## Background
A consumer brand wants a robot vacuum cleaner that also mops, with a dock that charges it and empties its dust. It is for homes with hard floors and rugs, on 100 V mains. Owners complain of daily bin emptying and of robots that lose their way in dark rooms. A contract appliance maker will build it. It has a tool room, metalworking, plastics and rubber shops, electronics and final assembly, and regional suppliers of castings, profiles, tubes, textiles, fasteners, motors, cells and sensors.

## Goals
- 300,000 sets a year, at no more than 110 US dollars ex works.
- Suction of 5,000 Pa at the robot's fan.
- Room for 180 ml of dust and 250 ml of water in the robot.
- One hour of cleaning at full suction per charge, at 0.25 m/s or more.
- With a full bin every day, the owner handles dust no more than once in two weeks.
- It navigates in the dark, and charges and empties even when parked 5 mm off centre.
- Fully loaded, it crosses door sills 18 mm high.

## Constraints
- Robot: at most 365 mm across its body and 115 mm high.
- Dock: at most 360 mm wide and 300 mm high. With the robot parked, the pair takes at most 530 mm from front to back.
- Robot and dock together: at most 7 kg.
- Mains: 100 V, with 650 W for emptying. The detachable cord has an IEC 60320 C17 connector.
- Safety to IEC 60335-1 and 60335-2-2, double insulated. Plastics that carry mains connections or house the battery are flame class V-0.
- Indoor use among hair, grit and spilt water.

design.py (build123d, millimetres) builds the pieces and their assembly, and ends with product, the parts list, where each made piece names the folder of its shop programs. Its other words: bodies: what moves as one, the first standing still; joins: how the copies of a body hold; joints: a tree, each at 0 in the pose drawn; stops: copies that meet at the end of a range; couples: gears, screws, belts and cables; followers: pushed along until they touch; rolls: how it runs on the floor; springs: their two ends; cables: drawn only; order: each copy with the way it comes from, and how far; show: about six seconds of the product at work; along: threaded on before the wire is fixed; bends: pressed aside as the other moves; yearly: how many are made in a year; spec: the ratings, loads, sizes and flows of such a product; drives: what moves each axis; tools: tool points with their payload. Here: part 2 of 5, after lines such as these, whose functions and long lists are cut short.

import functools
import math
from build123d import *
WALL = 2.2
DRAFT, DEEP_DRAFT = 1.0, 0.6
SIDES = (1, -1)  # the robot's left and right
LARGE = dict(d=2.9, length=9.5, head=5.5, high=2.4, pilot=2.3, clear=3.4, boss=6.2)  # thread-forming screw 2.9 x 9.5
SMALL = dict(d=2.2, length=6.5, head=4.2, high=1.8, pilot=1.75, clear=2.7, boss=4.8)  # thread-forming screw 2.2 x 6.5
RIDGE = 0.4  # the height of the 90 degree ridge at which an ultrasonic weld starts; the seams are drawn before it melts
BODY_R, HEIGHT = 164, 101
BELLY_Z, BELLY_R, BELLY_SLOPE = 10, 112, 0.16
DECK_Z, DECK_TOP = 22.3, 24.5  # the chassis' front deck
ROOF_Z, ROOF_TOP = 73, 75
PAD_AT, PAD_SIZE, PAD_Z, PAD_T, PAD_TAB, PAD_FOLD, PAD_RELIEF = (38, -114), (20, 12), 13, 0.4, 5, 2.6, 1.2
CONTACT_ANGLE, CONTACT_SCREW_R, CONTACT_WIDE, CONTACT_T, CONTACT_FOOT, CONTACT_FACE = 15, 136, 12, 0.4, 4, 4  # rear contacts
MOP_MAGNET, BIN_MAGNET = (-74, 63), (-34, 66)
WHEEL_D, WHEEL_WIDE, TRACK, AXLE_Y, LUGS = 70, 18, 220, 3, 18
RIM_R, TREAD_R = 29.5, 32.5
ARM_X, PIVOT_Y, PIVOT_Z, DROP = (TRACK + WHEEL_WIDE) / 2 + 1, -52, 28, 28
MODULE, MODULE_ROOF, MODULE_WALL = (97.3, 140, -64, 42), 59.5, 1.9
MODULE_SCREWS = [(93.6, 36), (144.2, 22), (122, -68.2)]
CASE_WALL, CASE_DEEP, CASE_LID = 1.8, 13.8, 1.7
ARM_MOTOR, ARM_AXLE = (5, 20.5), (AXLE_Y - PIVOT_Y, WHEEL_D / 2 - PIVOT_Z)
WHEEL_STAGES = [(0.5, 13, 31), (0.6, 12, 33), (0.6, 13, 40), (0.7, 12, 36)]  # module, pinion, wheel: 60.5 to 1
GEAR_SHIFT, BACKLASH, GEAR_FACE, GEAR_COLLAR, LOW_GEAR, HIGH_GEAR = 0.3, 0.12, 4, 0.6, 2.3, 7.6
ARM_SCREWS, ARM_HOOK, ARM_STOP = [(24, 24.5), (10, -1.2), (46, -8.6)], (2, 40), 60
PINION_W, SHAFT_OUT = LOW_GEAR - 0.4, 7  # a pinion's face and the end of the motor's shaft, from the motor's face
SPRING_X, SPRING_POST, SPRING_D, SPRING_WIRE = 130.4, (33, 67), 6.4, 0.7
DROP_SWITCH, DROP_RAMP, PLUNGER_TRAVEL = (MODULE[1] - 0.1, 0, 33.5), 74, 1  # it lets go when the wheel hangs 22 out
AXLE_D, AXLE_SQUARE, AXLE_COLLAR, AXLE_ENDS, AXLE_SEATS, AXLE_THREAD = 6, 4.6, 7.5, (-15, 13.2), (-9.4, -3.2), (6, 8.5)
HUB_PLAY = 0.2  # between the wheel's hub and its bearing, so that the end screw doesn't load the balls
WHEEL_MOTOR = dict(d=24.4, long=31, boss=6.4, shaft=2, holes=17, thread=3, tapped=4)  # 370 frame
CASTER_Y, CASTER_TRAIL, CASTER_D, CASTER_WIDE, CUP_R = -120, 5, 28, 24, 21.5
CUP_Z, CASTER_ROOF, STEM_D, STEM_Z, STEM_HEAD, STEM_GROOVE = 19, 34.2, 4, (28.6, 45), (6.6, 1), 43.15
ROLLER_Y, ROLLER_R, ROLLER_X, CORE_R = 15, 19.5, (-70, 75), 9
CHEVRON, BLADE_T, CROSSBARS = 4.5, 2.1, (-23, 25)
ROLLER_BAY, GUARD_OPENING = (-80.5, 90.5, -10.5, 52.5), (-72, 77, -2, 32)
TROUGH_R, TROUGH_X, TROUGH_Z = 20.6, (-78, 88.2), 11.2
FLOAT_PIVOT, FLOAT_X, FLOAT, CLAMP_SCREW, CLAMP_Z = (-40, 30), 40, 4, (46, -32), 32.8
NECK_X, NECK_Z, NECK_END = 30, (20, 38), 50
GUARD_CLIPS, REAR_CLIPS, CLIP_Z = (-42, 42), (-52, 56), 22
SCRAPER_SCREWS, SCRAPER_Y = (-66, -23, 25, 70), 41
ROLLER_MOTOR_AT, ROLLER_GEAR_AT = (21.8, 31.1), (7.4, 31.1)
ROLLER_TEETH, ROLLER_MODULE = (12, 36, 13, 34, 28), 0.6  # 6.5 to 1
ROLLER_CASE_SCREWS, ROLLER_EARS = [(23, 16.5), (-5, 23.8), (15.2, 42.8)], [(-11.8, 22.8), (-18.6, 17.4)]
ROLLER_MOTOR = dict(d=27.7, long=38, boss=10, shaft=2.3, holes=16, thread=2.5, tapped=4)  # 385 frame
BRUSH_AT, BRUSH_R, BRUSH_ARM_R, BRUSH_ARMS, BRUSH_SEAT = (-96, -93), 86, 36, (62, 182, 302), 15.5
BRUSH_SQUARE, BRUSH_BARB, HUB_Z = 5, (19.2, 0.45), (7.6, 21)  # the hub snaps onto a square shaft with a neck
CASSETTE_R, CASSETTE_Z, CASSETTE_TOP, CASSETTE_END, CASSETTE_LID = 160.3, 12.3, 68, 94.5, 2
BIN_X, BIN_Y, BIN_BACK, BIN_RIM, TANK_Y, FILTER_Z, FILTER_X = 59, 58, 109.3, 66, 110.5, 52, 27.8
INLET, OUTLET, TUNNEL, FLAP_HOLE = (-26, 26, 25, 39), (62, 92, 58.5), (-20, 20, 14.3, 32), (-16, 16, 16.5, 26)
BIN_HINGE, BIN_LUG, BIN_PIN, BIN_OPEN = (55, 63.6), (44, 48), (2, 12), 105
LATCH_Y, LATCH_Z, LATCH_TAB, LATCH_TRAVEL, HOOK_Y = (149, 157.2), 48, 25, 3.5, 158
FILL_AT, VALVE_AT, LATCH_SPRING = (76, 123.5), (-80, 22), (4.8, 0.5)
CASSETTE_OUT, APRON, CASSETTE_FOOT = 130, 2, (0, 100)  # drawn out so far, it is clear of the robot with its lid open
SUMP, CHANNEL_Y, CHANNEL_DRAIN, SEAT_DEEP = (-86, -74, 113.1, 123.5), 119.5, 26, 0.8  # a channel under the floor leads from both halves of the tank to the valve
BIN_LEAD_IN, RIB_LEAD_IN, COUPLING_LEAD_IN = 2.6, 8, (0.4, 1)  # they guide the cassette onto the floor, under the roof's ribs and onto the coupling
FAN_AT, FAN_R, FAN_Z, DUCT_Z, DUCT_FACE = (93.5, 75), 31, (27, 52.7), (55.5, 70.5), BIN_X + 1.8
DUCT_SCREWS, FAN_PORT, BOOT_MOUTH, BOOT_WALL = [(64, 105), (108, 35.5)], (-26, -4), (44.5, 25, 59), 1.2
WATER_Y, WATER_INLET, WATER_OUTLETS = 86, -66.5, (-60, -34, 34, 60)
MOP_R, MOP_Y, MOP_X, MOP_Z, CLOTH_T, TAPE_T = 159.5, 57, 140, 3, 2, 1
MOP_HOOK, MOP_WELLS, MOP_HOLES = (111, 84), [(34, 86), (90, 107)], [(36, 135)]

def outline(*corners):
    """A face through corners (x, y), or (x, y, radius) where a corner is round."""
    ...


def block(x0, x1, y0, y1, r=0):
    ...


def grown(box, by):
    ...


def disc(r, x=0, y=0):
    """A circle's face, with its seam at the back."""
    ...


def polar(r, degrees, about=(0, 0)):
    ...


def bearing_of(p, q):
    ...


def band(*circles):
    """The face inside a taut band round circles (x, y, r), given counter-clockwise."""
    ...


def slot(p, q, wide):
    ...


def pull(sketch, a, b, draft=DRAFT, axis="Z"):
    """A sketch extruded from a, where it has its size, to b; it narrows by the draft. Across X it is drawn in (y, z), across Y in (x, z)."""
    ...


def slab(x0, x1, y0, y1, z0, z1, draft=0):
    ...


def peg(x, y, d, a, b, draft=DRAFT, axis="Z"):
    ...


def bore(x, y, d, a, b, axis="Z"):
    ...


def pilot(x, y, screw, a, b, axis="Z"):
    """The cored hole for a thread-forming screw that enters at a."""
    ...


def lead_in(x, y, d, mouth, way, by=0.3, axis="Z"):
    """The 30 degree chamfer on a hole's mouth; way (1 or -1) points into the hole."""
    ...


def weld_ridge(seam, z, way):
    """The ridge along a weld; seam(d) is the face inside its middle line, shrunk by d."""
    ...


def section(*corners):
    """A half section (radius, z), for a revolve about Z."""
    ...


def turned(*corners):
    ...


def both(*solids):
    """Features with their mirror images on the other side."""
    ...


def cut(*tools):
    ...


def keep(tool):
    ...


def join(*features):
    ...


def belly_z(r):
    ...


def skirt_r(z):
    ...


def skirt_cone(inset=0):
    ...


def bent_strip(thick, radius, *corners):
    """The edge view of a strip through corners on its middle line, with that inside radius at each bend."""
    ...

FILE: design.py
def pad_with_tabs(*tab):
    """A charging pad; its tabs run on through the corners (y, z) given."""
    (long, wide), t = PAD_SIZE, PAD_T
    half = [((wide - t) / 2, -t / 2), *tab]
    with BuildPart() as pad:
        add(pull(block(-long / 2, long / 2, PAD_RELIEF - wide / 2, wide / 2 - PAD_RELIEF, 1), -t, 0, 0))
        add(pull(bent_strip(t, t, *((-y, z) for y, z in half[::-1]), *half), -PAD_TAB / 2, PAD_TAB / 2, 0, "X"))
    return pad.part


def pad_fold():
    return (PAD_SIZE[1] - PAD_T) / 2, 2 + PAD_T / 2


def make_charging_pad():
    """Its two tabs go through the bottom cover and are folded over."""
    y, z = pad_fold()
    return pad_with_tabs((y, z), (y - PAD_FOLD, z))


def contact_reach():
    return round(skirt_r(ROOF_Z) - CONTACT_SCREW_R + 0.5, 1)


def make_rear_contact():
    """Screwed under the shell's roof; its face stands on the rear band"""
    y, t = -contact_reach() - CONTACT_T / 2, CONTACT_T
    with BuildPart() as contact:
        add(pull(bent_strip(t, 3 * t, (CONTACT_FOOT, -t / 2), (y, -t / 2), (y, CONTACT_FACE)), -CONTACT_WIDE / 2, CONTACT_WIDE / 2, 0, "X"))
        cut(bore(0, 0, SMALL["clear"], -1, 1))
    return contact.part


# ---------------------------------------------------------------- gears
def gear(module, teeth, shift):
    """A 20 degree involute spur gear's face, with a tooth on +x."""
    pitch, pressure = module * teeth / 2, math.radians(20)
    base, tip, root = pitch * math.cos(pressure), pitch + module * (1 + shift), pitch - module * (1.25 - shift)
    involute = lambda r: math.tan(a := math.acos(min(base / r, 1))) - a
    half = lambda r: math.degrees((module * (math.pi / 2 + 2 * shift * math.tan(pressure)) - BACKLASH / 2) / (2 * pitch) + involute(pitch) - involute(r))
    foot = base if base > root + 0.08 else root
    flank, edges = (foot, (2 * foot + tip) / 3, tip), []
    for k in range(teeth):
        at = k * 360 / teeth
        rise, fall = [polar(r, at - half(r)) for r in flank], [polar(r, at + half(r)) for r in flank[::-1]]
        gap = [fall[-1], polar(root, at + half(foot)), polar(root, at + 360 / teeth - half(foot)), polar(foot, at + 360 / teeth - half(foot))]
        edges += [Edge.make_three_point_arc(*rise), Edge.make_line(rise[-1], fall[0]), Edge.make_three_point_arc(*fall)]
        edges += [Edge.make_line(p, q) for p, q in zip(gap, gap[1:]) if math.dist(p, q) > 1e-6]
    return Face(Wire(edges))


def centres(module, a, b):
    return module * (a + b) / 2


def between(p, a, q, b):
    """The point a from p and b from q, left of the way from p to q."""
    d = math.dist(p, q)
    return polar(a, bearing_of(p, q) + math.degrees(math.acos((a * a + d * d - b * b) / (2 * a * d))), p)


def meshed(places, pairs):
    """How far each gear of a train is turned, so that its teeth fall into the gaps of the one before."""
    turns = [0]
    for p, q, (a, b) in zip(places, places[1:], pairs):
        way = bearing_of(p, q)
        turns.append(way + 180 + 180 / b + (way - turns[-1]) * a / b)
    return turns


def wheel_train():
    """The five shafts of a wheel's gearbox, from the motor to the axle."""
    c = [centres(*stage) for stage in WHEEL_STAGES]
    first = polar(c[0], -50, ARM_MOTOR)
    second = polar(c[1], -25, first)
    return [ARM_MOTOR, first, second, between(second, c[2], ARM_AXLE, c[3]), ARM_AXLE]


def roller_train():
    _, _, small, idler, last = ROLLER_TEETH
    return [ROLLER_MOTOR_AT, ROLLER_GEAR_AT, between(ROLLER_GEAR_AT, centres(ROLLER_MODULE, small, idler), (0, 0), centres(ROLLER_MODULE, idler, last)), (0, 0)]


def motor_pinion(module, teeth, shaft):
    """It is pressed on until the shaft stands on the floor of its cap."""
    deep = SHAFT_OUT - PINION_W
    with BuildPart() as pinion:
        extrude(gear(module, teeth, GEAR_SHIFT), GEAR_FACE + 0.8)
        add(peg(0, 0, shaft + 2, GEAR_FACE, deep + 1, 3))
        cut(bore(0, 0, shaft - 0.05, 0, deep), lead_in(0, 0, shaft - 0.05, 0, 1, 0.2))
    return pinion.part


def compound_gear(wheel, pinion, wheel_first=True):
    """A wheel and the next stage's pinion in one, running on a 2 mm pin. A collar keeps the gate's mark off the case."""
    low, high = CASE_WALL + 0.15, CASE_DEEP - 0.2
    start = LOW_GEAR if wheel_first else HIGH_GEAR
    with BuildPart() as part:
        extrude(Pos(0, 0, start) * gear(*wheel, -GEAR_SHIFT), GEAR_FACE)
        if wheel_first:
            extrude(Pos(0, 0, start + GEAR_FACE) * gear(*pinion, GEAR_SHIFT), high - GEAR_COLLAR - start - GEAR_FACE)
            join(bore(0, 0, 4.4, low, start), bore(0, 0, 3.4, high - GEAR_COLLAR, high))
        else:
            extrude(Pos(0, 0, low + GEAR_COLLAR) * gear(*pinion, GEAR_SHIFT), start - low - GEAR_COLLAR)
            join(bore(0, 0, 4.4, start + GEAR_FACE, high), bore(0, 0, 3.4, low, low + GEAR_COLLAR))
        rim = wheel[0] * (wheel[1] / 2 - 1.55) - 1.4
        face, floor = (start, start + 1.9) if wheel_first else (start + GEAR_FACE, start + GEAR_FACE - 1.9)
        cut(pull(disc(rim) - disc(2.6), face, floor, 5), peg(0, 0, 2.08, *((high, low) if wheel_first else (low, high)), -0.55))
        cut(lead_in(0, 0, 2.3 if wheel_first else 2.08, low, 1, 0.25))
    return part.part


def make_wheel_pinion():
    return motor_pinion(*WHEEL_STAGES[0][:2], WHEEL_MOTOR["shaft"])


def make_first_gear():
    return compound_gear(WHEEL_STAGES[0][::2], WHEEL_STAGES[1][:2])


def make_second_gear():
    return compound_gear(WHEEL_STAGES[1][::2], WHEEL_STAGES[2][:2], wheel_first=False)


def make_third_gear():
    return compound_gear(WHEEL_STAGES[2][::2], WHEEL_STAGES[3][:2])


def axle_section(more=0):
    """The square on each end of the axle."""
    half = AXLE_SQUARE / 2 + more
    return disc(AXLE_D / 2 + more) & block(-half, half, -half, half)


def make_axle_gear():
    top = AXLE_ENDS[1]
    with BuildPart() as part:
        extrude(Pos(0, 0, HIGH_GEAR) * gear(*WHEEL_STAGES[3][::2], -GEAR_SHIFT), top - HIGH_GEAR)
        cut(pull(disc(9.6) - disc(5.4), top, top - 3, 5), pull(axle_section(-0.02), HIGH_GEAR, top, 0), pull(axle_section(0.25), HIGH_GEAR, HIGH_GEAR + 0.55, 30))
    return part.part


# ---------------------------------------------------------------- wheel module
def arm_plan(inset=0):
    motor, _, second, third, axle = wheel_train()
    return band(*((*p, r - inset) for p, r in (((0, 0), 5.6), (axle, 15.8), (third, 15.1), (motor, 13.6))))


def arm_ear():
    return slot(ARM_HOOK, (ARM_MOTOR[0] - 1, ARM_MOTOR[1] + 11), 7)


def motor_holes(at, motor, turn):
    return [polar(s * motor["holes"] / 2, turn, at) for s in SIDES]


def arm_room():
    return pull(arm_plan(CASE_WALL), CASE_DEEP, CASE_WALL)


def case_boss(x, y, room):
    """A screw boss in a gear case's wall; each side has the draft of its own half of the mould."""
    return [peg(x, y, SMALL["boss"], CASE_DEEP, 0.6) - room, peg(x, y, SMALL["boss"], CASE_DEEP, 1, -DEEP_DRAFT) & room]


def arm_finger():
    return block(ARM_STOP - 1.5, ARM_STOP + 1.5, ARM_AXLE[1] + 13, MODULE_ROOF - PIVOT_Z)


def make_left_wheel_arm():
    """Gear case and swing arm in one."""
    (ax, ay), (far, near) = ARM_AXLE, AXLE_SEATS
    with BuildPart() as arm:
        join(pull(arm_plan(), CASE_DEEP, 0), pull(arm_ear(), 3, 0, 0), pull(arm_finger(), CASE_DEEP, 0, DEEP_DRAFT))
        cut(arm_room())
        join(peg(0, 0, 9, 0, MODULE[0] + MODULE_WALL + 0.25 - ARM_X), peg(0, 0, 8.4, CASE_WALL - 0.1, CASE_DEEP), peg(ax, ay, 17.4, 0, far))
        join(peg(*ARM_HOOK, 3.2, 3, CASE_DEEP), *(half for at in ARM_SCREWS for half in case_boss(*at, arm_room())))
        # Two 686 bearings stand against one shoulder
        cut(bore(ax, ay, 12.96, far, far + 5), bore(ax, ay, 12.96, near, near + 5.1), bore(ax, ay, 11, far, near), lead_in(ax, ay, 12.96, far, 1), lead_in(ax, ay, 12.96, CASE_WALL, -1))
        cut(peg(0, 0, 4.1, MODULE[0] - ARM_X + 2, CASE_DEEP, -0.55), bore(*ARM_MOTOR, WHEEL_MOTOR["boss"] + 0.1, 0, CASE_WALL))
        cut(*(bore(x, y, 3.3, 0, CASE_WALL) for x, y in motor_holes(ARM_MOTOR, WHEEL_MOTOR, 40)), *(bore(x, y, 1.98, 0, CASE_WALL) for x, y in wheel_train()[1:4]))
        cut(*(lead_in(x, y, 1.98, CASE_WALL, -1, 0.2) for x, y in wheel_train()[1:4]))
        join(*(peg(x, y, 4.4, 0, -0.6, 10) for x, y in wheel_train()[2:4]))  # floors under the pins that the motor doesn't cover
        cut(*(pilot(x, y, SMALL, CASE_DEEP, 6) for x, y in ARM_SCREWS))
    return arm.part


def case_cover(plan, rim, screws, pins):
    """A gear case's cover: two pegs locate it in the case, and blind holes carry the outer ends of the pins."""
    with BuildPart() as cover:
        extrude(Pos(0, 0, CASE_DEEP) * plan, CASE_LID)
        join(*(bore(x, y, SMALL["boss"], CASE_DEEP, CASE_DEEP + CASE_LID) for x, y in screws))
        join(*(bore(*p, 2.4, CASE_DEEP - 1.5, CASE_DEEP) for p in rim), *(peg(x, y, 4.6, CASE_DEEP + 1, CASE_DEEP + 3.4, 5) for x, y in pins))
        cut(*(bore(x, y, SMALL["clear"], 10, 20) for x, y in screws), *(bore(x, y, 2.14, CASE_DEEP, CASE_DEEP + 2.4) for x, y in pins), *(lead_in(x, y, 2.14, CASE_DEEP, 1) for x, y in pins))
    return cover.part


def make_left_arm_cover():
    top, end = CASE_DEEP + CASE_LID, MODULE[1] - MODULE_WALL - 0.3 - ARM_X
    with BuildPart() as cover:
        add(case_cover(arm_plan() + arm_ear(), [polar(10.5, 130, ARM_MOTOR), polar(12, 95, wheel_train()[3])], ARM_SCREWS, wheel_train()[1:4]))
        join(bore(0, 0, 8, top, end))
        ramp = Pos(*polar(15.1, DROP_RAMP, wheel_train()[3])) * Rot(0, 0, DROP_RAMP) * block(-2, 10, -9, 5)  # lifts the drop switch's plunger
        cut(bore(0, 0, 4.15, 10, 20), lead_in(0, 0, 4.15, end, -1, 0.5), pull(ramp, top, top - 1.2, 59))
    return cover.part


def make_right_wheel_arm():
    with BuildPart() as arm:
        add(make_left_wheel_arm().mirror(Plane.XY))
    return arm.part


def make_right_arm_cover():
    with BuildPart() as cover:
        add(make_left_arm_cover().mirror(Plane.XY))
    return cover.part


def module_room():
    return pull(block(*grown(MODULE, -MODULE_WALL), 1), DECK_TOP, MODULE_ROOF, DEEP_DRAFT)


def dropped(point):
    """Where a point of the arm lies, as (y, z), when the wheel hangs out."""
    u, v = polar(math.hypot(*point), bearing_of((0, 0), point) - DROP)
    return PIVOT_Y + u, PIVOT_Z + v


def motor_notch():
    """The gap in the housing's inner wall through which the motor goes in and swings."""
    lug = (PIVOT_Y + 4, PIVOT_Z + 4, 3.9)
    return outline((-61, 70), (-60.4, lug[1]), lug, (lug[0] + 0.15, 20), (-21.4, 20), (-20.6, 70))


def drop_switch_hole(to):
    x, y, z = DROP_SWITCH
    return pull(block(y - 6.5, y + 6.5, z - 3, z + 3), x - 3, to, 0, "X")


def pivot_lead_in():
    return lead_in(PIVOT_Y, PIVOT_Z, 3.96, MODULE[1], -1, 0.3, "X")


def make_left_wheel_housing():
    x0, x1, y0, y1 = MODULE
    top, stop = MODULE_ROOF + 2, dropped(ARM_HOOK)[0] + 3.5
    with BuildPart() as housing:
        add(pull(block(*MODULE, 2.5), DECK_TOP, top, DEEP_DRAFT))
        ears = zip(MODULE_SCREWS, ((3.8, 0), (-4.4, 0), (0, 4.4)))
        join(*(pull(slot((x, y), (x + dx, y + dy), 7), DECK_TOP, DECK_TOP + 2.5, 0) for (x, y), (dx, dy) in ears))
        cut(module_room())
        # The lower stop, the spring's post, and a boss for the fan duct
        join(pull(outline((stop, top - 1), (stop + 3, top - 1), (stop + 2.4, top + 2), (stop, top + 2)), ARM_X - 0.3, ARM_X + 3.5, 0, "X"))
        join(peg(SPRING_X, SPRING_POST[0], 4, top - 1, ROOF_Z - 0.4), peg(*DUCT_SCREWS[1], SMALL["boss"] + 0.4, top - 1, DUCT_Z[1] - 1.8))
        cut(slab(x0 + 2.5, x1 - 2.5, y0 + 2.5, stop, MODULE_ROOF - 1, top), slab(x0 + 2.5, ARM_X - 0.4, -22, 28, MODULE_ROOF - 1, top), slab(SPRING_X - 3.3, SPRING_X + 3.3, stop - 1, 4, MODULE_ROOF - 1, top))
        cut(pull(motor_notch(), x0 - 1, x0 + 3, 0, "X"), drop_switch_hole(x1 + 1), bore(PIVOT_Y, PIVOT_Z, 3.96, x0 - 1, x1 + 1, "X"), pivot_lead_in())
        cut(*(bore(x, y, LARGE["clear"], DECK_TOP, DECK_TOP + 2.5) for x, y in MODULE_SCREWS), pilot(*DUCT_SCREWS[1], SMALL, DUCT_Z[1] - 1.8, top))
    return housing.part


def make_right_wheel_housing():
    with BuildPart() as housing:
        add(make_left_wheel_housing().mirror(Plane.YZ))
    return housing.part


def make_suspension_spring():
    """Wound open, so that it has no initial tension; its lengths are taken inside its hooks."""
    with BuildPart() as spring:
        extrude(disc(SPRING_D / 2) - disc(SPRING_D / 2 - SPRING_WIRE), spring_length())
    return spring.part


def spring_ends():
    """Front and rear end of the suspension spring, as (y, z): its hooks bear on the far sides of peg and post."""
    return (PIVOT_Y + ARM_HOOK[0] - 1.5, PIVOT_Z + ARM_HOOK[1]), (SPRING_POST[0] + 1.9, SPRING_POST[1])


def spring_length():
    return round(math.dist(*spring_ends()), 1)


def make_axle():
    (low, high), (far, near), r = AXLE_ENDS, AXLE_SEATS, AXLE_D / 2
    with BuildPart() as axle:
        revolve(section((0, low), (r - 0.3, low), (r, low + 0.3), (r, near + 5), (AXLE_COLLAR / 2, near + 5), (AXLE_COLLAR / 2, HIGH_GEAR), (r, HIGH_GEAR), (r, high - 0.3), (r - 0.3, high), (0, high)), Axis.Z)
        with PolarLocations(0, 4):
            cut(slab(AXLE_SQUARE / 2, 5, -5, 5, low, far), slab(AXLE_SQUARE / 2, 5, -5, 5, HIGH_GEAR, high))
        tapped, drilled = (low + deep for deep in AXLE_THREAD)
        cut(turned((0, low), (1.5, low), (1.5, tapped), (1.25, tapped), (1.25, drilled), (0, drilled + 0.75)))  # M3
    return axle.part


def make_wheel():
    """A cup that is open toward the arm; z runs from its inner face."""
    seat, end = AXLE_ENDS[0] + WHEEL_WIDE + 1, AXLE_SEATS[0] + WHEEL_WIDE + 1 - HUB_PLAY
    with BuildPart() as wheel:
        revolve(section((0, 0), (RIM_R - 0.3, 0), (RIM_R, WHEEL_WIDE), (RIM_R - 2, WHEEL_WIDE), (RIM_R - 2.5, 2.4, 1), (5.6, 2.4), (5.4, end - 0.6), (4, end - 0.6), (4, end), (0, end)), Axis.Z)
        join(*(Rot(0, 0, a) * pull(block(5, RIM_R - 1.5, -0.8, 0.8), 2, 8) for a in range(30, 360, 60)))
        cut(pull(axle_section(0.02), seat, end, -DEEP_DRAFT), pull(axle_section(0.3), end, end - 0.5, 30))
        cut(bore(0, 0, 3.3, 0, seat), peg(0, 0, 7, 0, seat - 1.6, 3), pull(disc(23.5) - disc(22.5), 0, 0.5, 0))
    return wheel.part


def make_tyre():
    middle, r = WHEEL_WIDE / 2, WHEEL_D / 2
    lug = outline((TREAD_R - 1, -3.7), (r + 0.5, -2.6), (r + 0.5, 2.6), (TREAD_R - 1, 3.7)) & disc(r)
    with BuildPart() as tyre:
        revolve(section((RIM_R - 0.3, 0), (TREAD_R - 0.15, 0), (TREAD_R, middle), (TREAD_R - 0.15, WHEEL_WIDE), (RIM_R, WHEEL_WIDE)), Axis.Z)
        with PolarLocations(0, LUGS, start_angle=-90):
            add(pull(lug, middle, 0, DEEP_DRAFT))
        with PolarLocations(0, LUGS, start_angle=180 / LUGS - 90):
            add(pull(lug, middle, WHEEL_WIDE, DEEP_DRAFT))
    return tyre.part

# ---------------------------------------------------------------- caster
def make_caster_fork():
    axle, roof, cheek = CASTER_D / 2, STEM_Z[0] + 1, CASTER_WIDE / 2 + 0.4
    with BuildPart() as fork:
        revolve(section((CUP_R, CUP_Z), (CUP_R - 0.4, roof + 2, 3), (4.6, roof + 2), (4.4, CASTER_ROOF), (0, CASTER_ROOF), (0, roof), (CUP_R - 2.2, roof, 1.2), (CUP_R - 1.8, CUP_Z)), Axis.Z)
        side = outline((CASTER_TRAIL - 4, axle - 4, 3), (CASTER_TRAIL + 4, axle - 4, 3), (CASTER_TRAIL + 6, roof + 0.5), (CASTER_TRAIL - 9, roof + 0.5))
        join(*both(pull(side, 5, 20, 0, "X") & pull(block(cheek, cheek + 2.5, -20, 20), axle - 4, roof + 1, -0.55)))
        cut(bore(CASTER_TRAIL, axle, 2.96, -20, 20, "X"), bore(0, 0, STEM_D - 0.05, roof, CASTER_ROOF))
    return fork.part


def make_caster_roller():
    """Half of the barrel; two are welded rim to rim."""
    half, r = CASTER_WIDE / 2 - 0.1, CASTER_D / 2
    with BuildPart() as roller:
        with BuildSketch(Plane.XZ):
            with BuildLine():
                TangentArc((r, 0), (r - 5, half - 1), tangent=(0, 1))
                Polyline((r - 5, half - 1), (3.4, half), (0, half), (0, 0), (3.4, 0), (3.6, half - 2.2), (r - 6, half - 3))
                ThreePointArc((r - 6, half - 3), (r - 3.3, half / 2 - 1), (r - 2.2, 0))
                Line((r - 2.2, 0), (r, 0))
            make_face()
        revolve(axis=Axis.Z)
        cut(peg(0, 0, 3.1, half, 0, -0.55))
    return roller.part


def make_caster_stem():
    (low, high), (head, thick), r = STEM_Z, STEM_HEAD, STEM_D / 2
    with BuildPart() as stem:
        revolve(section((0, low), (head / 2, low, 0.3), (head / 2, low + thick, 0.3), (r, low + thick), (r, STEM_GROOVE - 0.2), (1.6, STEM_GROOVE - 0.2), (1.6, STEM_GROOVE + 0.45), (r, STEM_GROOVE + 0.45), (r, high - 0.3), (r - 0.3, high), (0, high)), Axis.Z)
    return stem.part


# ---------------------------------------------------------------- roller unit
def trough(more, x0, x1):
    """The arch over the roller."""
    r, y = TROUGH_R + more, ROLLER_Y
    arch = outline((y - r - 0.3, TROUGH_Z), (y + r + 0.3, TROUGH_Z), (y + r - 0.4, ROLLER_R + r, r - 1), (y - r + 0.4, ROLLER_R + r, r - 1))
    return pull(arch, x0 - 1, x1 + 1, 0, "X") & pull(block(x0, x1, -20, 50), TROUGH_Z, 50, DEEP_DRAFT)


def trough_room():
    return trough(0, TROUGH_X[0] + 2, TROUGH_X[1] - 2)


def throat():
    return pull(block(2 - NECK_X, NECK_X - 2, NECK_Z[0] + 2, NECK_Z[1] - 2, 3), NECK_END + 0.01, ROLLER_Y + 8, DRAFT, "Y")


def arch_notch(r, x0, x1):
    return pull(band((ROLLER_Y, ROLLER_R, r), (ROLLER_Y, 0, r + 0.4)), x0, x1, 0, "X")


def make_roller_housing():
    (x0, x1), (py, pz) = TROUGH_X, FLOAT_PIVOT
    front, rear = ROLLER_Y - TROUGH_R - 2, ROLLER_Y + TROUGH_R + 2
    under = DECK_TOP + 0.8
    with BuildPart() as housing:
        add(trough(2, x0, x1))
        add(pull(block(-NECK_X, NECK_X, *NECK_Z, 5), NECK_END, ROLLER_Y + 5, -DRAFT, "Y"))
        # Pivot arms with their pins, feet for the lower stop, and pads for the guard's clips
        arm = outline((py - 4.5, under), (front + 6, under), (front + 9, pz + 5), (py - 4.3, pz + 4, 3))
        join(*both(pull(arm, FLOAT_X - 3, FLOAT_X + 3, 0, "X") & pull(block(FLOAT_X - 1.5, FLOAT_X + 1.5, -60, 20), under, 40), bore(py, pz, 5, FLOAT_X, FLOAT_X + 7, "X")))
        join(*both(slab(FLOAT_X - 1.5, FLOAT_X + 1.5, front - 0.2, front + 1.5, 17, under + 0.5)))
        join(*both(pull(block(32, 42, rear - 1, ROLLER_BAY[3] + 2.6), BELLY_Z + WALL, BELLY_Z + WALL + 2.6, 0)))
        join(*both(*(pull(block(a, b, front - 1.1, front + 1), TROUGH_Z, CLIP_Z) for a, b in ((GUARD_CLIPS[1] - 7, FLOAT_X - 2), (FLOAT_X + 2, GUARD_CLIPS[1] + 7)))))
        join(*(pull(block(x - 7, x + 7, rear - 1, rear + 1.1), TROUGH_Z, CLIP_Z) for x in REAR_CLIPS))
        ears = [(ROLLER_Y - u, ROLLER_R + v) for u, v in ROLLER_EARS]
        join(*(pull(band((y, z, 2.3), (y - 0.1, z - 14, 2.6)), x0 - 1, x0 + 9, 0, "X") & pull(block(x0, x0 + 8, -20, 50), TROUGH_Z, 50, DEEP_DRAFT) for y, z in ears))
        cut(trough_room(), throat())
        add(trough(1, x0 + 1, x1 - 1) & pull(block(78.3, 80.1, -20, 50), TROUGH_Z, 50, -0.55))
        cut(arch_notch(7.1, 77, 81), bore(ROLLER_Y, ROLLER_R, 19.7, x0 - 1, x0 + 3, "X") + arch_notch(5, x0 - 1, x0 + 3), *(pilot(y, z, SMALL, x0, x0 + 6, "X") for y, z in ears))
    return housing.part


def make_pivot_clamp():
    with BuildPart() as clamp:
        extrude(block(-3.6, 3.6, FLOAT_PIVOT[0] - CLAMP_SCREW[1] - 4.5, 3.6, 2), 1.8)
        cut(bore(0, 0, SMALL["clear"], 0, 2))
    return clamp.part


def roller_case_plan(inset=0):
    motor, first, idler, last = roller_train()
    return band(*((*p, r - inset) for p, r in ((last, 11.5), (motor, 13), (first, 13.7))))


def roller_case_room():
    return pull(roller_case_plan(CASE_WALL), CASE_DEEP, CASE_WALL)


def roller_case_ear():
    return band((*ROLLER_EARS[1], 3.2), (-2, 6, 3), (0, 24, 3), (*ROLLER_EARS[0], 3.2))


def make_roller_gear_case():
    with BuildPart() as case:
        add(pull(roller_case_plan(), CASE_DEEP, 0))
        add(pull(roller_case_ear(), 0, CASE_WALL, 0))
        cut(roller_case_room())
        join(peg(0, 0, 19.5, 0, -3.6), *(half for at in ROLLER_CASE_SCREWS for half in case_boss(*at, roller_case_room())))
        cut(bore(0, 0, 15.96, -2.6, 0.3), peg(0, 0, 15.96, 0.3, 2.5, -5), bore(0, 0, 13.4, -4, 0), bore(*ROLLER_MOTOR_AT, ROLLER_MOTOR["boss"] + 0.1, 0, CASE_WALL))  # a 688 bearing
        cut(*(bore(x, y, 2.8, 0, CASE_WALL) for x, y in motor_holes(ROLLER_MOTOR_AT, ROLLER_MOTOR, 90)), *(bore(x, y, 1.98, 0, CASE_WALL) for x, y in roller_train()[1:3]))
        cut(*(lead_in(x, y, 1.98, CASE_WALL, -1, 0.2) for x, y in roller_train()[1:3]))
        cut(*(pilot(x, y, SMALL, CASE_DEEP, 6) for x, y in ROLLER_CASE_SCREWS), *(bore(x, y, SMALL["clear"], 0, CASE_WALL) for x, y in ROLLER_EARS))
    return case.part


def make_roller_gear_cover():
    with BuildPart() as cover:
        add(case_cover(roller_case_plan(), [polar(9.9, 10, ROLLER_MOTOR_AT), polar(10.6, 140, ROLLER_GEAR_AT)], ROLLER_CASE_SCREWS, roller_train()[1:3]))
        join(peg(0, 0, 3.4, CASE_DEEP, CASE_DEEP - 3, 0))
    return cover.part


def make_roller_pinion():
    return motor_pinion(ROLLER_MODULE, ROLLER_TEETH[0], ROLLER_MOTOR["shaft"])


def make_roller_gear():
    return compound_gear((ROLLER_MODULE, ROLLER_TEETH[1]), (ROLLER_MODULE, ROLLER_TEETH[2]))


def make_roller_idler():
    low, high = CASE_WALL + 0.15, CASE_DEEP - 0.2
    with BuildPart() as idler:
        extrude(Pos(0, 0, HIGH_GEAR) * gear(ROLLER_MODULE, ROLLER_TEETH[3], -GEAR_SHIFT), GEAR_FACE)
        join(peg(0, 0, 4.6, HIGH_GEAR, low), bore(0, 0, 5.1, HIGH_GEAR, high - GEAR_COLLAR), bore(0, 0, 3.1, HIGH_GEAR, high))
        cut(pull(disc(7.8) - disc(2.6), HIGH_GEAR + GEAR_FACE, HIGH_GEAR + 2.1, 5), peg(0, 0, 2.08, high, low, -0.55), lead_in(0, 0, 2.3, low, 1, 0.25))
    return idler.part


def make_roller_drive_gear():
    """Its journal sits in the bearing, and its square turns the roller."""
    with BuildPart() as part:
        extrude(Pos(0, 0, HIGH_GEAR) * gear(ROLLER_MODULE, ROLLER_TEETH[4], GEAR_SHIFT), GEAR_FACE)
        join(peg(0, 0, 9.8, HIGH_GEAR, 2.4), bore(0, 0, 8.04, -2.6, 2.4), pull(block(-2.9, 2.9, -2.9, 2.9, 1), -2.6, -13.5, DEEP_DRAFT), bore(0, 0, 7, HIGH_GEAR, CASE_DEEP - 0.2))
        cut(peg(0, 0, 3.75, CASE_DEEP, -1, DRAFT), peg(0, 0, 2.6, -1, -11.5, DRAFT))
    return part.part


def chevron(wide, more=0):
    """The plan of a row on the roller: a shallow V."""
    (x0, x1), h = ROLLER_X, wide / 2
    x0, x1, middle = x0 + 1.5 - more, x1 - 1.5 + more, (x0 + x1) / 2
    return outline((x0, -CHEVRON - h), (middle, CHEVRON - h), (x1, -CHEVRON - h), (x1, h - CHEVRON), (middle, CHEVRON + h), (x0, h - CHEVRON))


def core_bore(end, to, more=0):
    """The roller's hollow; two flats key its end plugs."""
    return pull(disc(6.4 + more) & block(-5.3 - more, 5.3 + more, -9, 9), end, to, DEEP_DRAFT, "X")


def core_mouth(end, way):
    """The lead-in for an end plug."""
    return pull(disc(6.8) & block(-5.7, 5.7, -9, 9), end, end + way * 0.8, 30, "X")


def blade_groove(turn, wide, to=12):
    return Rot(turn, 0, 0) * pull(chevron(wide, -0.05), 6.4, to, 0)


def make_roller_core(groove=BLADE_T):
    (x0, x1), middle = ROLLER_X, sum(ROLLER_X) / 2
    with BuildPart() as core:
        add(bore(0, 0, 2 * CORE_R, x0, x1, "X"))
        join(*(Rot(a, 0, 0) * pull(chevron(5.2, 1.5), 3, 13) & bore(0, 0, 25, x0, x1, "X") for a in (0, 180)))
        cut(*(Rot(a, 0, 0) * pull(chevron(2.4), 8.4, 14, -DEEP_DRAFT) for a in (0, 180)), blade_groove(90, groove), blade_groove(270, groove))
        cut(core_bore(x0, middle - 1.2), core_bore(x1, middle + 1.2), core_mouth(x0, 1), core_mouth(x1, -1))
    return core.part


def crossbar_gaps(foot):
    return [slab(x - 2.5, x + 2.5, -12, 12, foot, 25) for x in CROSSBARS]


def make_roller_blade():
    """Moulded onto the core, to which it bonds."""
    with BuildPart() as blade:
        add(pull(chevron(BLADE_T, -0.05), 6.4, 9.4, 0))
        add(pull(chevron(BLADE_T, -0.05), 9.4, 18, 2))
        keep(bore(0, 0, 35, -80, 80, "X"))
        cut(*crossbar_gaps(12))
    return blade.part


def make_roller_drive_end():
    x = ROLLER_X[0]
    with BuildPart() as end:
        join(bore(0, 0, 26, x - 1.8, x, "X"), core_bore(x, x + 9, 0.03))
        cut(pull(block(-3.45, 3.45, -3.45, 3.45, 1.2), x - 1.8, x + 7, 4, "X"))
    return end.part


def make_roller_idle_end():
    x = ROLLER_X[1]
    with BuildPart() as end:
        join(bore(0, 0, 26, x, x + 1.8, "X"), core_bore(x, x - 9, 0.03), bore(0, 0, 6.6, x, x + 3, "X"), bore(0, 0, 5.04, x, x + 8, "X"))
        cut(peg(0, 0, 6.4, x - 9, x - 0.3, 2, "X"), peg(0, 0, 2, x - 0.3, x + 6.5, DRAFT, "X"))
    return end.part


def make_bearing_cap():
    """Holds the roller's 685 bearing; its neck drops into the housing's notch."""
    with BuildPart() as cap:
        revolve(section((5.48, 0), (7, 0), (7, 2.6), (8.1, 2.6), (8, 7.7), (0, 7.7), (0, 5.8), (4.4, 5.8), (4.4, 5), (5.48, 5)), Axis.Z)
    return cap.part


def guard_hook(x, wall, way):
    """A clip that rises beside a pad of the housing and catches on top of it; ramped both ways."""
    y = wall + way * 1.3
    side = outline((y + way * 1.6, 9), (y + way * 1.3, CLIP_Z + 3), (y + way * 0.3, CLIP_Z + 3), (y - way * 0.9, CLIP_Z + 0.9), (y - way * 0.9, CLIP_Z + 0.6), (y, CLIP_Z - 0.3), (y + way * 0.15, 9))
    return pull(side, x - 7, x + 7, 0, "X") & pull(block(x - 6, x + 6, y - 5, y + 5), 9, 30)


def hook_window(x, wall, way):
    y = wall + way * 1.3
    return pull(outline((y, CLIP_Z - 0.3), (y - way * 0.9, CLIP_Z + 0.6), (y - way * 1.1, CLIP_Z + 0.6), (y - way * 1.6, 3), (y + way * 0.15, 3), (y + way * 0.15, 9)), x - 6.3, x + 6.3, 0, "X")


def guard_hooks():
    front, rear = ROLLER_Y - TROUGH_R - 2, ROLLER_Y + TROUGH_R + 2
    return [(x, front, -1) for x in GUARD_CLIPS] + [(x, rear, 1) for x in REAR_CLIPS]


def make_roller_guard():
    x0, x1, y0, y1 = GUARD_OPENING
    with BuildPart() as guard:
        add(pull(block(*grown(ROLLER_BAY, -0.6)[:3], ROLLER_BAY[3] - 1.9, 1.5), TROUGH_Z, 9, 0))
        add(pull(block(x0 - 6.5, x1 + 3.5, y0 - 4.5, y1 + 17, 3), 9, 7, 30))
        add(pull(block(x0 - 3, x1 + 2.2, y0 - 2, y1 - 3, 2), 7, 4.6, 10))
        cut(pull(block(x0, x1, y0, y1), 7, TROUGH_Z, -DRAFT), slab(x0, x1, y0 + 1, y1, 3, 7), pull(block(x0 - 3, x1 + 0.5, y1 + 8, y1 + 15), TROUGH_Z, 9, 0))
        cut(bore(ROLLER_Y, ROLLER_R, 20, -81, -74, "X"), slab(-81, TROUGH_X[0] + 0.3, ROLLER_Y - 9, ROLLER_Y + 9, 6, 12))
        bar = outline((y0, 4.6), (24, 4.2), (y1, 7.1), (y1, 9.1), (24, 6.2), (y0, 6.8))
        join(*(pull(bar, x - 1.5, x + 1.5, 0, "X") for x in CROSSBARS), slab(78.5, 80.1, ROLLER_Y - 6.5, ROLLER_Y + 6.5, 9, ROLLER_R - 7.1))
        join(*(bore(x, SCRAPER_Y, SMALL["boss"], 8, TROUGH_Z) for x in SCRAPER_SCREWS), *(guard_hook(*hook) for hook in guard_hooks()))
        cut(*(hook_window(*hook) for hook in guard_hooks()), *(pilot(x, SCRAPER_Y, SMALL, 7, TROUGH_Z + 0.1) for x in SCRAPER_SCREWS))
    return guard.part


def make_scraper():
    x0, x1, _, y1 = GUARD_OPENING
    with BuildPart() as scraper:
        add(pull(outline((y1 - 3.2, 1), (y1 - 2.4, 0.6), (y1 + 1.4, 5.85), (SCRAPER_Y + 4, 5.85), (SCRAPER_Y + 4, 7), (y1 + 0.9, 7)), x0, x1, 0, "X"))
        cut(*(bore(x, SCRAPER_Y, 4.8, 5, 8) for x in SCRAPER_SCREWS))
    return scraper.part


def lint_pads():
    return [(x, SCRAPER_Y - 2) for x in REAR_CLIPS]


def make_scraper_bar():
    x0, x1, _, y1 = GUARD_OPENING
    with BuildPart() as bar:
        add(pull(block(x0, x1, y1 + 2, SCRAPER_Y + 4, 1), 6, 4.2, 5))
        join(*(peg(x, SCRAPER_Y, 4.7, 6, 7) for x in SCRAPER_SCREWS))  # the screws clamp through these collars
        cut(*(bore(x, SCRAPER_Y, SMALL["clear"], 4, 7) for x in SCRAPER_SCREWS), *(bore(x, SCRAPER_Y, SMALL["head"] + 0.5, 4, 4.9) for x in SCRAPER_SCREWS))
    return bar.part


def make_lint_pad():
    with BuildPart() as pad:
        extrude(block(-6.5, 6.5, -2.5, 2.5, 0.6), 1)
    return pad.part


def make_mouth_seal():
    """A collar on the housing's neck, with a thin lip that the bin bends back by 1.5"""
    neck = (-NECK_X, NECK_X, *NECK_Z)
    rings = lambda rows: [Plane.XZ.offset(-y).location * block(*grown(neck, more), 5 + more) for y, more in rows]
    with BuildPart() as seal:
        loft(rings([(NECK_END - 4, 1.4), (NECK_END + 2, 1.4), (BIN_Y + 2, 4.4)]), ruled=True)
        loft(rings([(NECK_END - 4, -0.25), (NECK_END + 2, -0.25), (NECK_END + 3, 0.9), (BIN_Y + 2, 3.6)]), ruled=True, mode=Mode.SUBTRACT)
    return seal.part


# ---------------------------------------------------------------- side brush
def brush_arm_z(r):
    """The height of an arm's middle; it slopes to the floor."""
    return 11.6 - (r - 12) * 0.27


def make_bristle_tuft():
    root, strands = BRUSH_ARM_R - 6, 5
    fan = [(root, -1.4), (BRUSH_ARM_R + 6, -1.4)]
    for k in range(strands):
        y = (k - (strands - 1) / 2) * 2.3
        fan += [(BRUSH_R - abs(y) * 0.1, y - 0.85), (BRUSH_R - abs(y) * 0.1, y + 0.85)] + [(BRUSH_R - 22, (y + 1.15) * 0.58)] * (k < strands - 1)
    fan += [(BRUSH_ARM_R + 6, 1.4), (root, 1.4)]
    side = bent_strip(1.6, 60, (root - 1, brush_arm_z(root - 1)), (50, brush_arm_z(50)), (BRUSH_R + 1, 0.85))
    with BuildPart() as tuft:
        add(pull(side, -8, 8, 0, "Y"))
        keep(pull(outline(*fan), -1, 12, 0))
    return tuft.part


def brush_square(more=0):
    half = BRUSH_SQUARE / 2 + more
    return block(-half, half, -half, half, 0.4)


def brush_socket():
    return pull(brush_square(0.02), BRUSH_BARB[0], 0, -0.55)


def make_brush_hub():
    """The side brush's rigid middle: a square socket, two fingers that snap into the shaft's neck, and a notched flange that keys the arms"""
    (low, high), (barb, deep), top, y = HUB_Z, BRUSH_BARB, BRUSH_SEAT - 0.5, BRUSH_SQUARE / 2 + 0.02
    finger = outline((y, top), (y + 1.2, top), (y + 1, high), (y + 0.05, high), (y - deep, barb + deep + 0.35), (y - deep, barb + deep), (y, barb))
    with BuildPart() as hub:
        revolve(section((0, low), (4.8, low), (4.85, 9.2), (9.4, 9.2), (9.35, 11), (4.85, 11), (4.75, top), (0, top)), Axis.Z)
        with PolarLocations(9.4, 6):
            cut(bore(0, 0, 4, low, top))
        with PolarLocations(0, 2):
            add(pull(finger, -3, 3, 0, "X") & pull(block(-2, 2, 0, 5), top, high))
        cut(brush_socket())
    return hub.part


def make_side_brush():
    top = BRUSH_SEAT - 0.5
    arm = outline((10, brush_arm_z(10) - 2), (BRUSH_ARM_R, brush_arm_z(BRUSH_ARM_R) - 2), (BRUSH_ARM_R, brush_arm_z(BRUSH_ARM_R) + 2), (10, brush_arm_z(10) + 2))
    with BuildPart() as brush:
        revolve(section((4.7, HUB_Z[0]), (11, HUB_Z[0], 1.5), (12.8, brush_arm_z(12.8)), (12.2, top, 0.6), (10.2, top), (9.6, 11), (4.7, 11)), Axis.Z)
        with PolarLocations(0, len(BRUSH_ARMS)):
            add(pull(arm, -2.7, 2.7, 0, "Y") - bore(0, 0, 22, 0, 20))
            add(make_bristle_tuft(), mode=Mode.SUBTRACT)
        cut(make_brush_hub())
    return brush.part


# ---------------------------------------------------------------- cassette
def tank_plan(inset=0):
    return disc(CASSETTE_R - inset) & block(-114 + inset, 114 - inset, TANK_Y + inset, 170)


def bin_room():
    """The filter lies on a ledge along the front and the sides."""
    x = BIN_X - 1.8
    whole = pull(block(-x, x, BIN_Y + 1.8, BIN_BACK, 3), CASSETTE_TOP, CASSETTE_Z + 2, DEEP_DRAFT)
    return whole & (slab(-BIN_X, BIN_X, BIN_Y, TANK_Y, FILTER_Z, CASSETTE_TOP) + pull(block(1.2 - x, x - 1.2, BIN_Y + 3, TANK_Y + 5, 3), FILTER_Z, CASSETTE_Z, DEEP_DRAFT))


def latch_pocket(more=0):
    return block(-15 - more, 15 + more, LATCH_Y[0] - 0.5 - more, 165)


def tank_room():
    return pull(tank_plan(2), CASSETTE_TOP, CASSETTE_Z + 2, DEEP_DRAFT)


def tunnel():
    return pull(block(*TUNNEL, 2), 165, TANK_Y + 2.4, DEEP_DRAFT, "Y")


def flap_darts():
    return [(s * 10, FLAP_HOLE[3] + 2.8) for s in SIDES]


def cassette_body():
    return pull(tank_plan() + block(-BIN_X, BIN_X, BIN_Y, TANK_Y + 9, 4), CASSETTE_TOP, CASSETTE_Z, DEEP_DRAFT)


def channel_plan(inset=0):
    """The channel under the tank: it passes beneath the tunnel, and ends under the sump."""
    x0, x1, y0, y1 = SUMP
    return slot((VALVE_AT[0], CHANNEL_Y), (CHANNEL_DRAIN, CHANNEL_Y), 7 - 2 * inset) + block(*grown((x0 - 2, x1 + 2, y0 - 1.6, y1 + 2), -inset), 3 - inset)


def sump_room():
    """A closed chamber round the valve, which the channel fills from below."""
    return pull(block(*SUMP, 1.2), CASSETTE_Z, VALVE_AT[1] + 6.2, DEEP_DRAFT)


def bin_lugs():
    """The plan of the cassette's hinge lugs, one on each side of each of the lid's."""
    x0, x1 = BIN_LUG
    return [block(x, x + 3.6, BIN_HINGE[0] - 2.4, BIN_Y + 1) for x in (x0 - 3.9, x1 + 0.3)]


def bin_pin_bore(d, to):
    return bore(*BIN_HINGE, d, sum(BIN_LUG) / 2 - BIN_PIN[1] / 2, to, "X")


def make_cassette():
    (x0, x1, z0, z1), (hy, hz) = TUNNEL, BIN_HINGE
    skin = peg(0, 0, 2 * CASSETTE_R, CASSETTE_TOP, CASSETTE_Z, DEEP_DRAFT)
    front = BIN_Y + (CASSETTE_TOP - CASSETTE_Z) * math.tan(math.radians(DEEP_DRAFT))
    toe = outline((front - 1, CASSETTE_Z - 1), (front + BIN_LEAD_IN + 1, CASSETTE_Z - 1), (front - 1, CASSETTE_Z + BIN_LEAD_IN + 1))
    with BuildPart() as tub:
        add(cassette_body())
        ear = pull(block(108, 170, CASSETTE_END, 170), CASSETTE_TOP, CASSETTE_Z, DEEP_DRAFT) & (skin - peg(0, 0, 2 * CASSETTE_R - 5.6, CASSETTE_TOP, CASSETTE_Z, -DEEP_DRAFT))
        join(*both(ear))
        cut(bin_room(), tank_room(), pull(toe, -BIN_X, BIN_X, 0, "X"))
        # The emptying tunnel and the latch's pocket run through the tank
        add(pull(block(x0 - 2, x1 + 2, TANK_Y + 1, 165), CASSETTE_Z + 1, z1 + 1.8) & peg(0, 0, 2 * CASSETTE_R - 2.4, CASSETTE_TOP, CASSETTE_Z, DEEP_DRAFT))
        add(pull(latch_pocket(1.6), CASSETTE_TOP, z1, -DEEP_DRAFT) & peg(0, 0, 2 * CASSETTE_R - 2.4, CASSETTE_TOP, CASSETTE_Z, DEEP_DRAFT))
        cut(pull(latch_pocket(), CASSETTE_TOP, z1 + 1.8, DEEP_DRAFT) & tank_room(), tunnel(), pull(block(*FLAP_HOLE, 2), TANK_Y - 3, TANK_Y + 4, 0, "Y"))
        cut(pull(outline((-11, LATCH_Z - LATCH_TRAVEL), (11, LATCH_Z - LATCH_TRAVEL), (11.4, 70), (-11.4, 70)), 156, 165, 0, "Y"))
        cut(*(bore(x, z, 3, TANK_Y - 3, TANK_Y + 4, "Y") for x, z in flap_darts()))
        join(peg(0, sum(LATCH_Y) / 2, 3.5, z1 + 1, z1 + 24, DEEP_DRAFT))
        # An apron under the tunnel's mouth for the dock's seal, and a foot as high that takes the gate; the sump, and the channel's seat with a drain in each half of the tank
        add(pull(disc(CASSETTE_R - 0.6) - disc(CASSETTE_R - 2.6) & block(-30, 30, 0, 170), CASSETTE_Z, CASSETTE_Z - APRON))
        add(peg(*CASSETTE_FOOT, 4, CASSETTE_Z, CASSETTE_Z - APRON))
        add(pull(block(*grown(SUMP, 1.8), 3), CASSETTE_Z + 1, VALVE_AT[1] + 8, DEEP_DRAFT))
        cut(sump_room(), pull(channel_plan(-0.2) + block(SUMP[0] - 2.2, SUMP[1] + 2.2, TANK_Y - 1, CHANNEL_Y), CASSETTE_Z, CASSETTE_Z + SEAT_DEEP), *both(bore(CHANNEL_DRAIN, CHANNEL_Y, 3, CASSETTE_Z, CASSETTE_Z + 2)))
        # The rims stand low by the weld's ridge and by the lid's seal
        cut(slab(-170, 170, 0, 170, CASSETTE_TOP - RIDGE, CASSETTE_TOP), slab(-BIN_X - 1, BIN_X + 1, BIN_Y - 1, TANK_Y, BIN_RIM, CASSETTE_TOP))
        # Inlet, outlet to the fan, the valve's seat and the lid's hinge
        cut(pull(block(*INLET, 4), BIN_Y - 1, BIN_Y + 5, DRAFT, "Y"), bore(*VALVE_AT, 8.96, TANK_Y - 1, TANK_Y + 4, "Y"))
        cut(pull(outline((OUTLET[0] + 0.2, OUTLET[2]), (OUTLET[1] - 0.2, OUTLET[2]), (OUTLET[1], 70), (OUTLET[0], 70)), BIN_X - 4, BIN_X + 1, 0, "X"))
        lug = pull(outline((hy - 3, BIN_RIM), (hy - 2.3, hz - 2.4, 2), (BIN_Y + 1, hz - 4), (BIN_Y + 1, BIN_RIM)), 0, BIN_X, 0, "X")
        join(*both(*(pull(plan, BIN_RIM, hz - 4, DEEP_DRAFT) & lug for plan in bin_lugs())))
        cut(*both(bin_pin_bore(BIN_PIN[0] - 0.04, BIN_X)))
    return tub.part


def make_tank_lid():
    top = CASSETTE_TOP + CASSETTE_LID
    ears = disc(CASSETTE_R) - disc(CASSETTE_R - 2.8) & block(-170, 170, CASSETTE_END, 170)
    with BuildPart() as lid:
        extrude(Pos(0, 0, CASSETTE_TOP) * (tank_plan() + ears), CASSETTE_LID)
        add(weld_ridge(lambda d: tank_plan(1 + d) - latch_pocket(0.8 + d), CASSETTE_TOP, -1))
        join(*both(pull(block(22, 100, TANK_Y + 2.2, TANK_Y + 3.6), CASSETTE_TOP, CASSETTE_TOP - 2, 0), pull(disc(CASSETTE_R - 2.2) - disc(CASSETTE_R - 3.6) & block(22, 100, 0, 170), CASSETTE_TOP, CASSETTE_TOP - 2, 0)))
        join(pull(band((*FILL_AT, 8), (FILL_AT[0] - 11, FILL_AT[1], 4.5)), CASSETTE_TOP, CASSETTE_TOP - 1.5, 0))
        cut(bore(*FILL_AT, 10, 60, top), pull(band((*FILL_AT, 7.3), (FILL_AT[0] - 11, FILL_AT[1], 3.8)), top - 1.5, top, 0), slab(-7.1, 7.1, HOOK_Y - 4.1, HOOK_Y + 0.3, CASSETTE_TOP, top))
    return lid.part


def bin_lid_plan(inset=0):
    x, y0, y1, r = BIN_X - inset, BIN_Y + inset, TANK_Y - 0.3 - inset, 4 - inset
    return outline((-x, y0, r), (x, y0, r), (x, y1), (-x, y1))


def make_bin_lid():
    """Hinged in front, so that it swings clear of the filter; the square heels of its lugs stop it on the bin's wall."""
    (y, z), (x0, x1), top = BIN_HINGE, BIN_LUG, CASSETTE_TOP + CASSETTE_LID
    lug = outline((y - 2.6, CASSETTE_TOP), (y - 2.5, z - 2.5), (y + 2.45, z - 2.5, 2.45), (y + 2.6, CASSETTE_TOP))
    with BuildPart() as lid:
        add(pull(bin_lid_plan() + [block(*sorted((s * x0, s * x1)), y - 2.6, BIN_Y + 1) for s in SIDES], CASSETTE_TOP, top, 0))
        join(*both(pull(lug, x0, x1, 0, "X") & pull(block(x0, x1, y - 5, y + 5), CASSETTE_TOP, z - 3, DEEP_DRAFT)), peg(*BIN_MAGNET, 9, CASSETTE_TOP, top - 4.6))
        cut(bore(*BIN_MAGNET, 6.1, top - 3, top), *both(bin_pin_bore(BIN_PIN[0] + 0.2, BIN_X)))
    return lid.part


def make_bin_lid_seal():
    """Foam, squeezed from 3 to 2 on the bin's rim; the fan duct's seal closes its gap at the outlet."""
    return sheet_piece(bin_lid_plan() - bin_lid_plan(3) - block(0, BIN_X + 1, *OUTLET[:2]), 3)


def make_tank_channel():
    rim = CASSETTE_Z + SEAT_DEEP - RIDGE
    with BuildPart() as channel:
        add(pull(channel_plan(), rim, rim - 2.2, 0))
        cut(pull(channel_plan(1.8), rim, rim - 1, 0))
        add(weld_ridge(lambda d: channel_plan(0.9 + d), rim, 1))
    return channel.part


def filter_plan(inset=0):
    x = BIN_X - 2.2 - inset
    return block(-x, x, BIN_Y + 2.2 + inset, BIN_BACK - 0.4 - inset, max(3 - inset, 0.8))


def make_filter_frame():
    """The coarse grid; it carries two pleated packs. It is lifted by the tab between them, on which the lid holds it down."""
    y = filter_plan().center().Y
    with BuildPart() as frame:
        add(pull(filter_plan(), FILTER_Z + 8, FILTER_Z + 6.5))
        add(pull(filter_plan(1), FILTER_Z + 6.5, FILTER_Z))
        cut(pull(filter_plan(2.4), FILTER_Z + 8, FILTER_Z + 1.2))
        tab = outline((BIN_Y + 3.5, FILTER_Z), (BIN_BACK - 1.7, FILTER_Z), (BIN_BACK - 1.7, FILTER_Z + 8), (y + 12, FILTER_Z + 8), (y + 10, CASSETTE_TOP - 0.3, 3),
                      (y - 10, CASSETTE_TOP - 0.3, 3), (y - 12, FILTER_Z + 8), (BIN_Y + 3.5, FILTER_Z + 8))
        add(pull(tab, -2, 2, 0, "X") & pull(block(-1.2, 1.2, BIN_Y, TANK_Y), FILTER_Z + 1, CASSETTE_TOP))
        with Locations(*((s * FILTER_X, y, FILTER_Z) for s in SIDES)), GridLocations(8.8, 8.8, 6, 5):
            Box(7.4, 7.4, 4, mode=Mode.SUBTRACT)
    return frame.part


def make_filter_seal():
    """A band stretched round the frame; its bead presses on the bin's wall."""
    with BuildPart() as seal:
        add(pull(filter_plan(-0.1), FILTER_Z, FILTER_Z + 6.5, 0))
        add(pull(filter_plan(-0.5), FILTER_Z + 4.5, FILTER_Z + 3, 14))
        cut(pull(filter_plan(1.15), FILTER_Z, FILTER_Z + 6.5, 0))
    return seal.part


def latch_room():
    return pull(block(-13, 13, LATCH_Y[0] + 1.3, LATCH_Y[1] - 1.3, 1), LATCH_Z, CASSETTE_TOP - 1.8, DEEP_DRAFT)


def make_cassette_latch():
    """Pressed down by its tab; the hook stands behind the shell's rear band."""
    y0, y1 = LATCH_Y
    with BuildPart() as latch:
        add(pull(block(-14.6, 14.6, y0, y1, 1) & disc(CASSETTE_R - 2.6), LATCH_Z, CASSETTE_TOP, DEEP_DRAFT))
        tab = rounded(disc(BODY_R - 0.6) - disc(CASSETTE_R + 0.2) & block(-LATCH_TAB, LATCH_TAB, 0, 170), 1.2)
        add(pull(tab + block(-10.6, 10.6, y1 - 1, CASSETTE_R + 1), LATCH_Z, LATCH_Z + 2.6, 0))
        add(pull(block(-7, 7, HOOK_Y - 4, HOOK_Y + 0.2), LATCH_Z, ROOF_Z - 0.9, DEEP_DRAFT))
        cut(pull(outline((HOOK_Y - 3.8, CASSETTE_TOP + 2), (HOOK_Y - 0.6, ROOF_Z - 0.9), (HOOK_Y - 3.8, ROOF_Z - 0.9)), -8, 8, 0, "X"))
        cut(latch_room())
    return latch.part


def make_latch_spring():
    with BuildPart() as spring:
        extrude(disc(LATCH_SPRING[0] / 2) - disc(LATCH_SPRING[0] / 2 - LATCH_SPRING[1]), CASSETTE_TOP - 1.8 - TUNNEL[3] - 1.8)
    return spring.part


def make_fill_plug():
    with BuildPart() as plug:
        revolve(section((0, 1.5), (7, 1.5, 0.6), (7, 0), (5.25, 0), (5.25, -2), (5.6, -2.6), (4.6, -4.5), (3.4, -4.5), (3.4, -0.3), (0, -0.3)), Axis.Z)
        add(pull(block(-13, -5, -3, 3, 2), 0, 1.5, 0))
        cut(bore(0, 0, 0.8, -1, 2))  # lets air in as the pump draws
    return plug.part


def make_emptying_flap():
    """It hangs on two darts that are pulled through the bin's wall. The dock's suction opens it; the robot's own shuts it."""
    (x0, x1, z0, _), neck = FLAP_HOLE, 5
    with BuildPart() as flap:
        extrude(block(x0 - 2, x1 + 2, z0 - 1.4, TUNNEL[3] - 0.8, 1.5), 1)
        with Locations(*flap_darts()):
            add(turned((0, 1), (1.6, 1), (1.6, neck), (2.2, neck), (2.2, neck + 0.6), (0.9, neck + 3), (0, neck + 3)))
    return flap.part


# ---------------------------------------------------------------- fan duct, water feed and mop
def fan_duct_room():
    (x, y), (z0, z1) = FAN_AT, DUCT_Z
    return pull(block(OUTLET[0] - 1, OUTLET[1] - 1, z0 + 1.8, z1 - 1.8), BIN_X, x + 18, DEEP_DRAFT, "X") & pull(band((x, y + 1, 15), (40, y + 1, 16)), z0, z1, 0)


def fan_duct_body():
    x, y = FAN_AT
    return pull(band((x, y + 1, 17.2), (40, y + 1, 17.3)) & block(DUCT_FACE, 150, 0, 150), *DUCT_Z, DEEP_DRAFT)


def fan_duct_ears():
    return [slot(at, (at[0] - dx, FAN_AT[1] + dy), 8) for at, dx, dy in zip(DUCT_SCREWS, (-4.5, 10), (10, -8))]


def make_fan_duct():
    (x, y), (z0, z1) = FAN_AT, DUCT_Z
    with BuildPart() as duct:
        add(fan_duct_body())
        add(pull(disc(21, x, y) - Pos(x, y) * Rot(0, 0, -70) * block(14, 30, -6.5, 6.5), z0 + 1.8, z0, 0))
        join(*(pull(ear, z1 - 1.8, z1, 0) for ear in fan_duct_ears()))
        cut(fan_duct_room(), bore(x, y, 26, z0, z0 + 3), *(bore(*at, SMALL["clear"], z0, z1) for at in DUCT_SCREWS))
    return duct.part


def make_exhaust_boot():
    """A rubber duct, stretched by 5 % over the fan's port; its rim lies on the grille, so that the air doesn't blow through the robot."""
    (x, y), (y0, z0, z1), port = FAN_AT, BOOT_MOUTH, (FAN_AT[1] + FAN_PORT[0], FAN_AT[1] + FAN_PORT[1], FAN_Z[0] + 3, FAN_Z[1] - 3)
    rings = lambda more: [Plane.YZ.offset(at).location * block(*grown(plan, more), 3 + more) for at, plan in ((x + 31.5, port), (x + 35, port), (x + 62, (y0, port[1], z0, z1)))]
    with BuildPart() as boot:
        loft(rings(BOOT_WALL), ruled=True)
        loft(rings(-0.55), ruled=True, mode=Mode.SUBTRACT)
        keep(skirt_cone(2.2))
    return boot.part


def sheet_piece(sketch, thick):
    with BuildPart() as piece:
        extrude(sketch, thick)
    return piece.part


def make_duct_seal():
    y0, y1, z = OUTLET
    return sheet_piece(block(y0 - 4.5, y1 + 3.5, z - 4.3, CASSETTE_TOP + 4, 1) - block(y0, y1 - 1, z, CASSETTE_TOP - 0.5, 1), 3)


def make_fan_inlet_seal():
    return sheet_piece(disc(21) - disc(15.5), 4)


def make_fan_cushion():
    return sheet_piece(disc(29.5) - disc(23), 3)


def make_battery_pad():
    return sheet_piece(block(-50, 50, -15, 15, 3), 3)


def make_tank_coupling():
    """Its nose opens the tank's valve; its tail takes the hose."""
    by, long = COUPLING_LEAD_IN
    with BuildPart() as coupling:
        revolve(section((0.75, -12), (1.65, -12), (1.75, -5.5), (4.5, -5.5), (4.5, -4), (2.95, -4), (2.95, -1.2), (2.05, -1.2), (1.9, 4 - long), (1.9 - by, 4), (0.95, 4)), Axis.Z)
    return coupling.part

def manifold_plan(inset=0):
    return slot((WATER_INLET, WATER_Y), (-WATER_INLET - 4, WATER_Y), 7 - 2 * inset)


def make_manifold():
    rim = BELLY_Z + SEAT_DEEP - RIDGE
    with BuildPart() as manifold:
        add(pull(manifold_plan(), rim, rim - 3, 0))
        cut(pull(manifold_plan(1.8), rim, rim - 1.8, 0), *(bore(x, WATER_Y, 1.6 if abs(x) > 40 else 1.2, 5, 9) for x in WATER_OUTLETS))
        add(weld_ridge(lambda d: manifold_plan(0.9 + d), rim, 1))
    return manifold.part


def mop_plan(inset=0):
    plan = disc(MOP_R - inset) & block(-MOP_X + inset, MOP_X - inset, MOP_Y + inset, 170)
    return plan.faces()[0].fillet_2d(6 - inset, plan.vertices().filter_by(lambda v: abs(v.X) > 100))


def mop_catch():
    return round(belly_z(math.hypot(MOP_HOOK[0] + 4, MOP_HOOK[1] + 1.4)) + WALL + 0.05, 1)
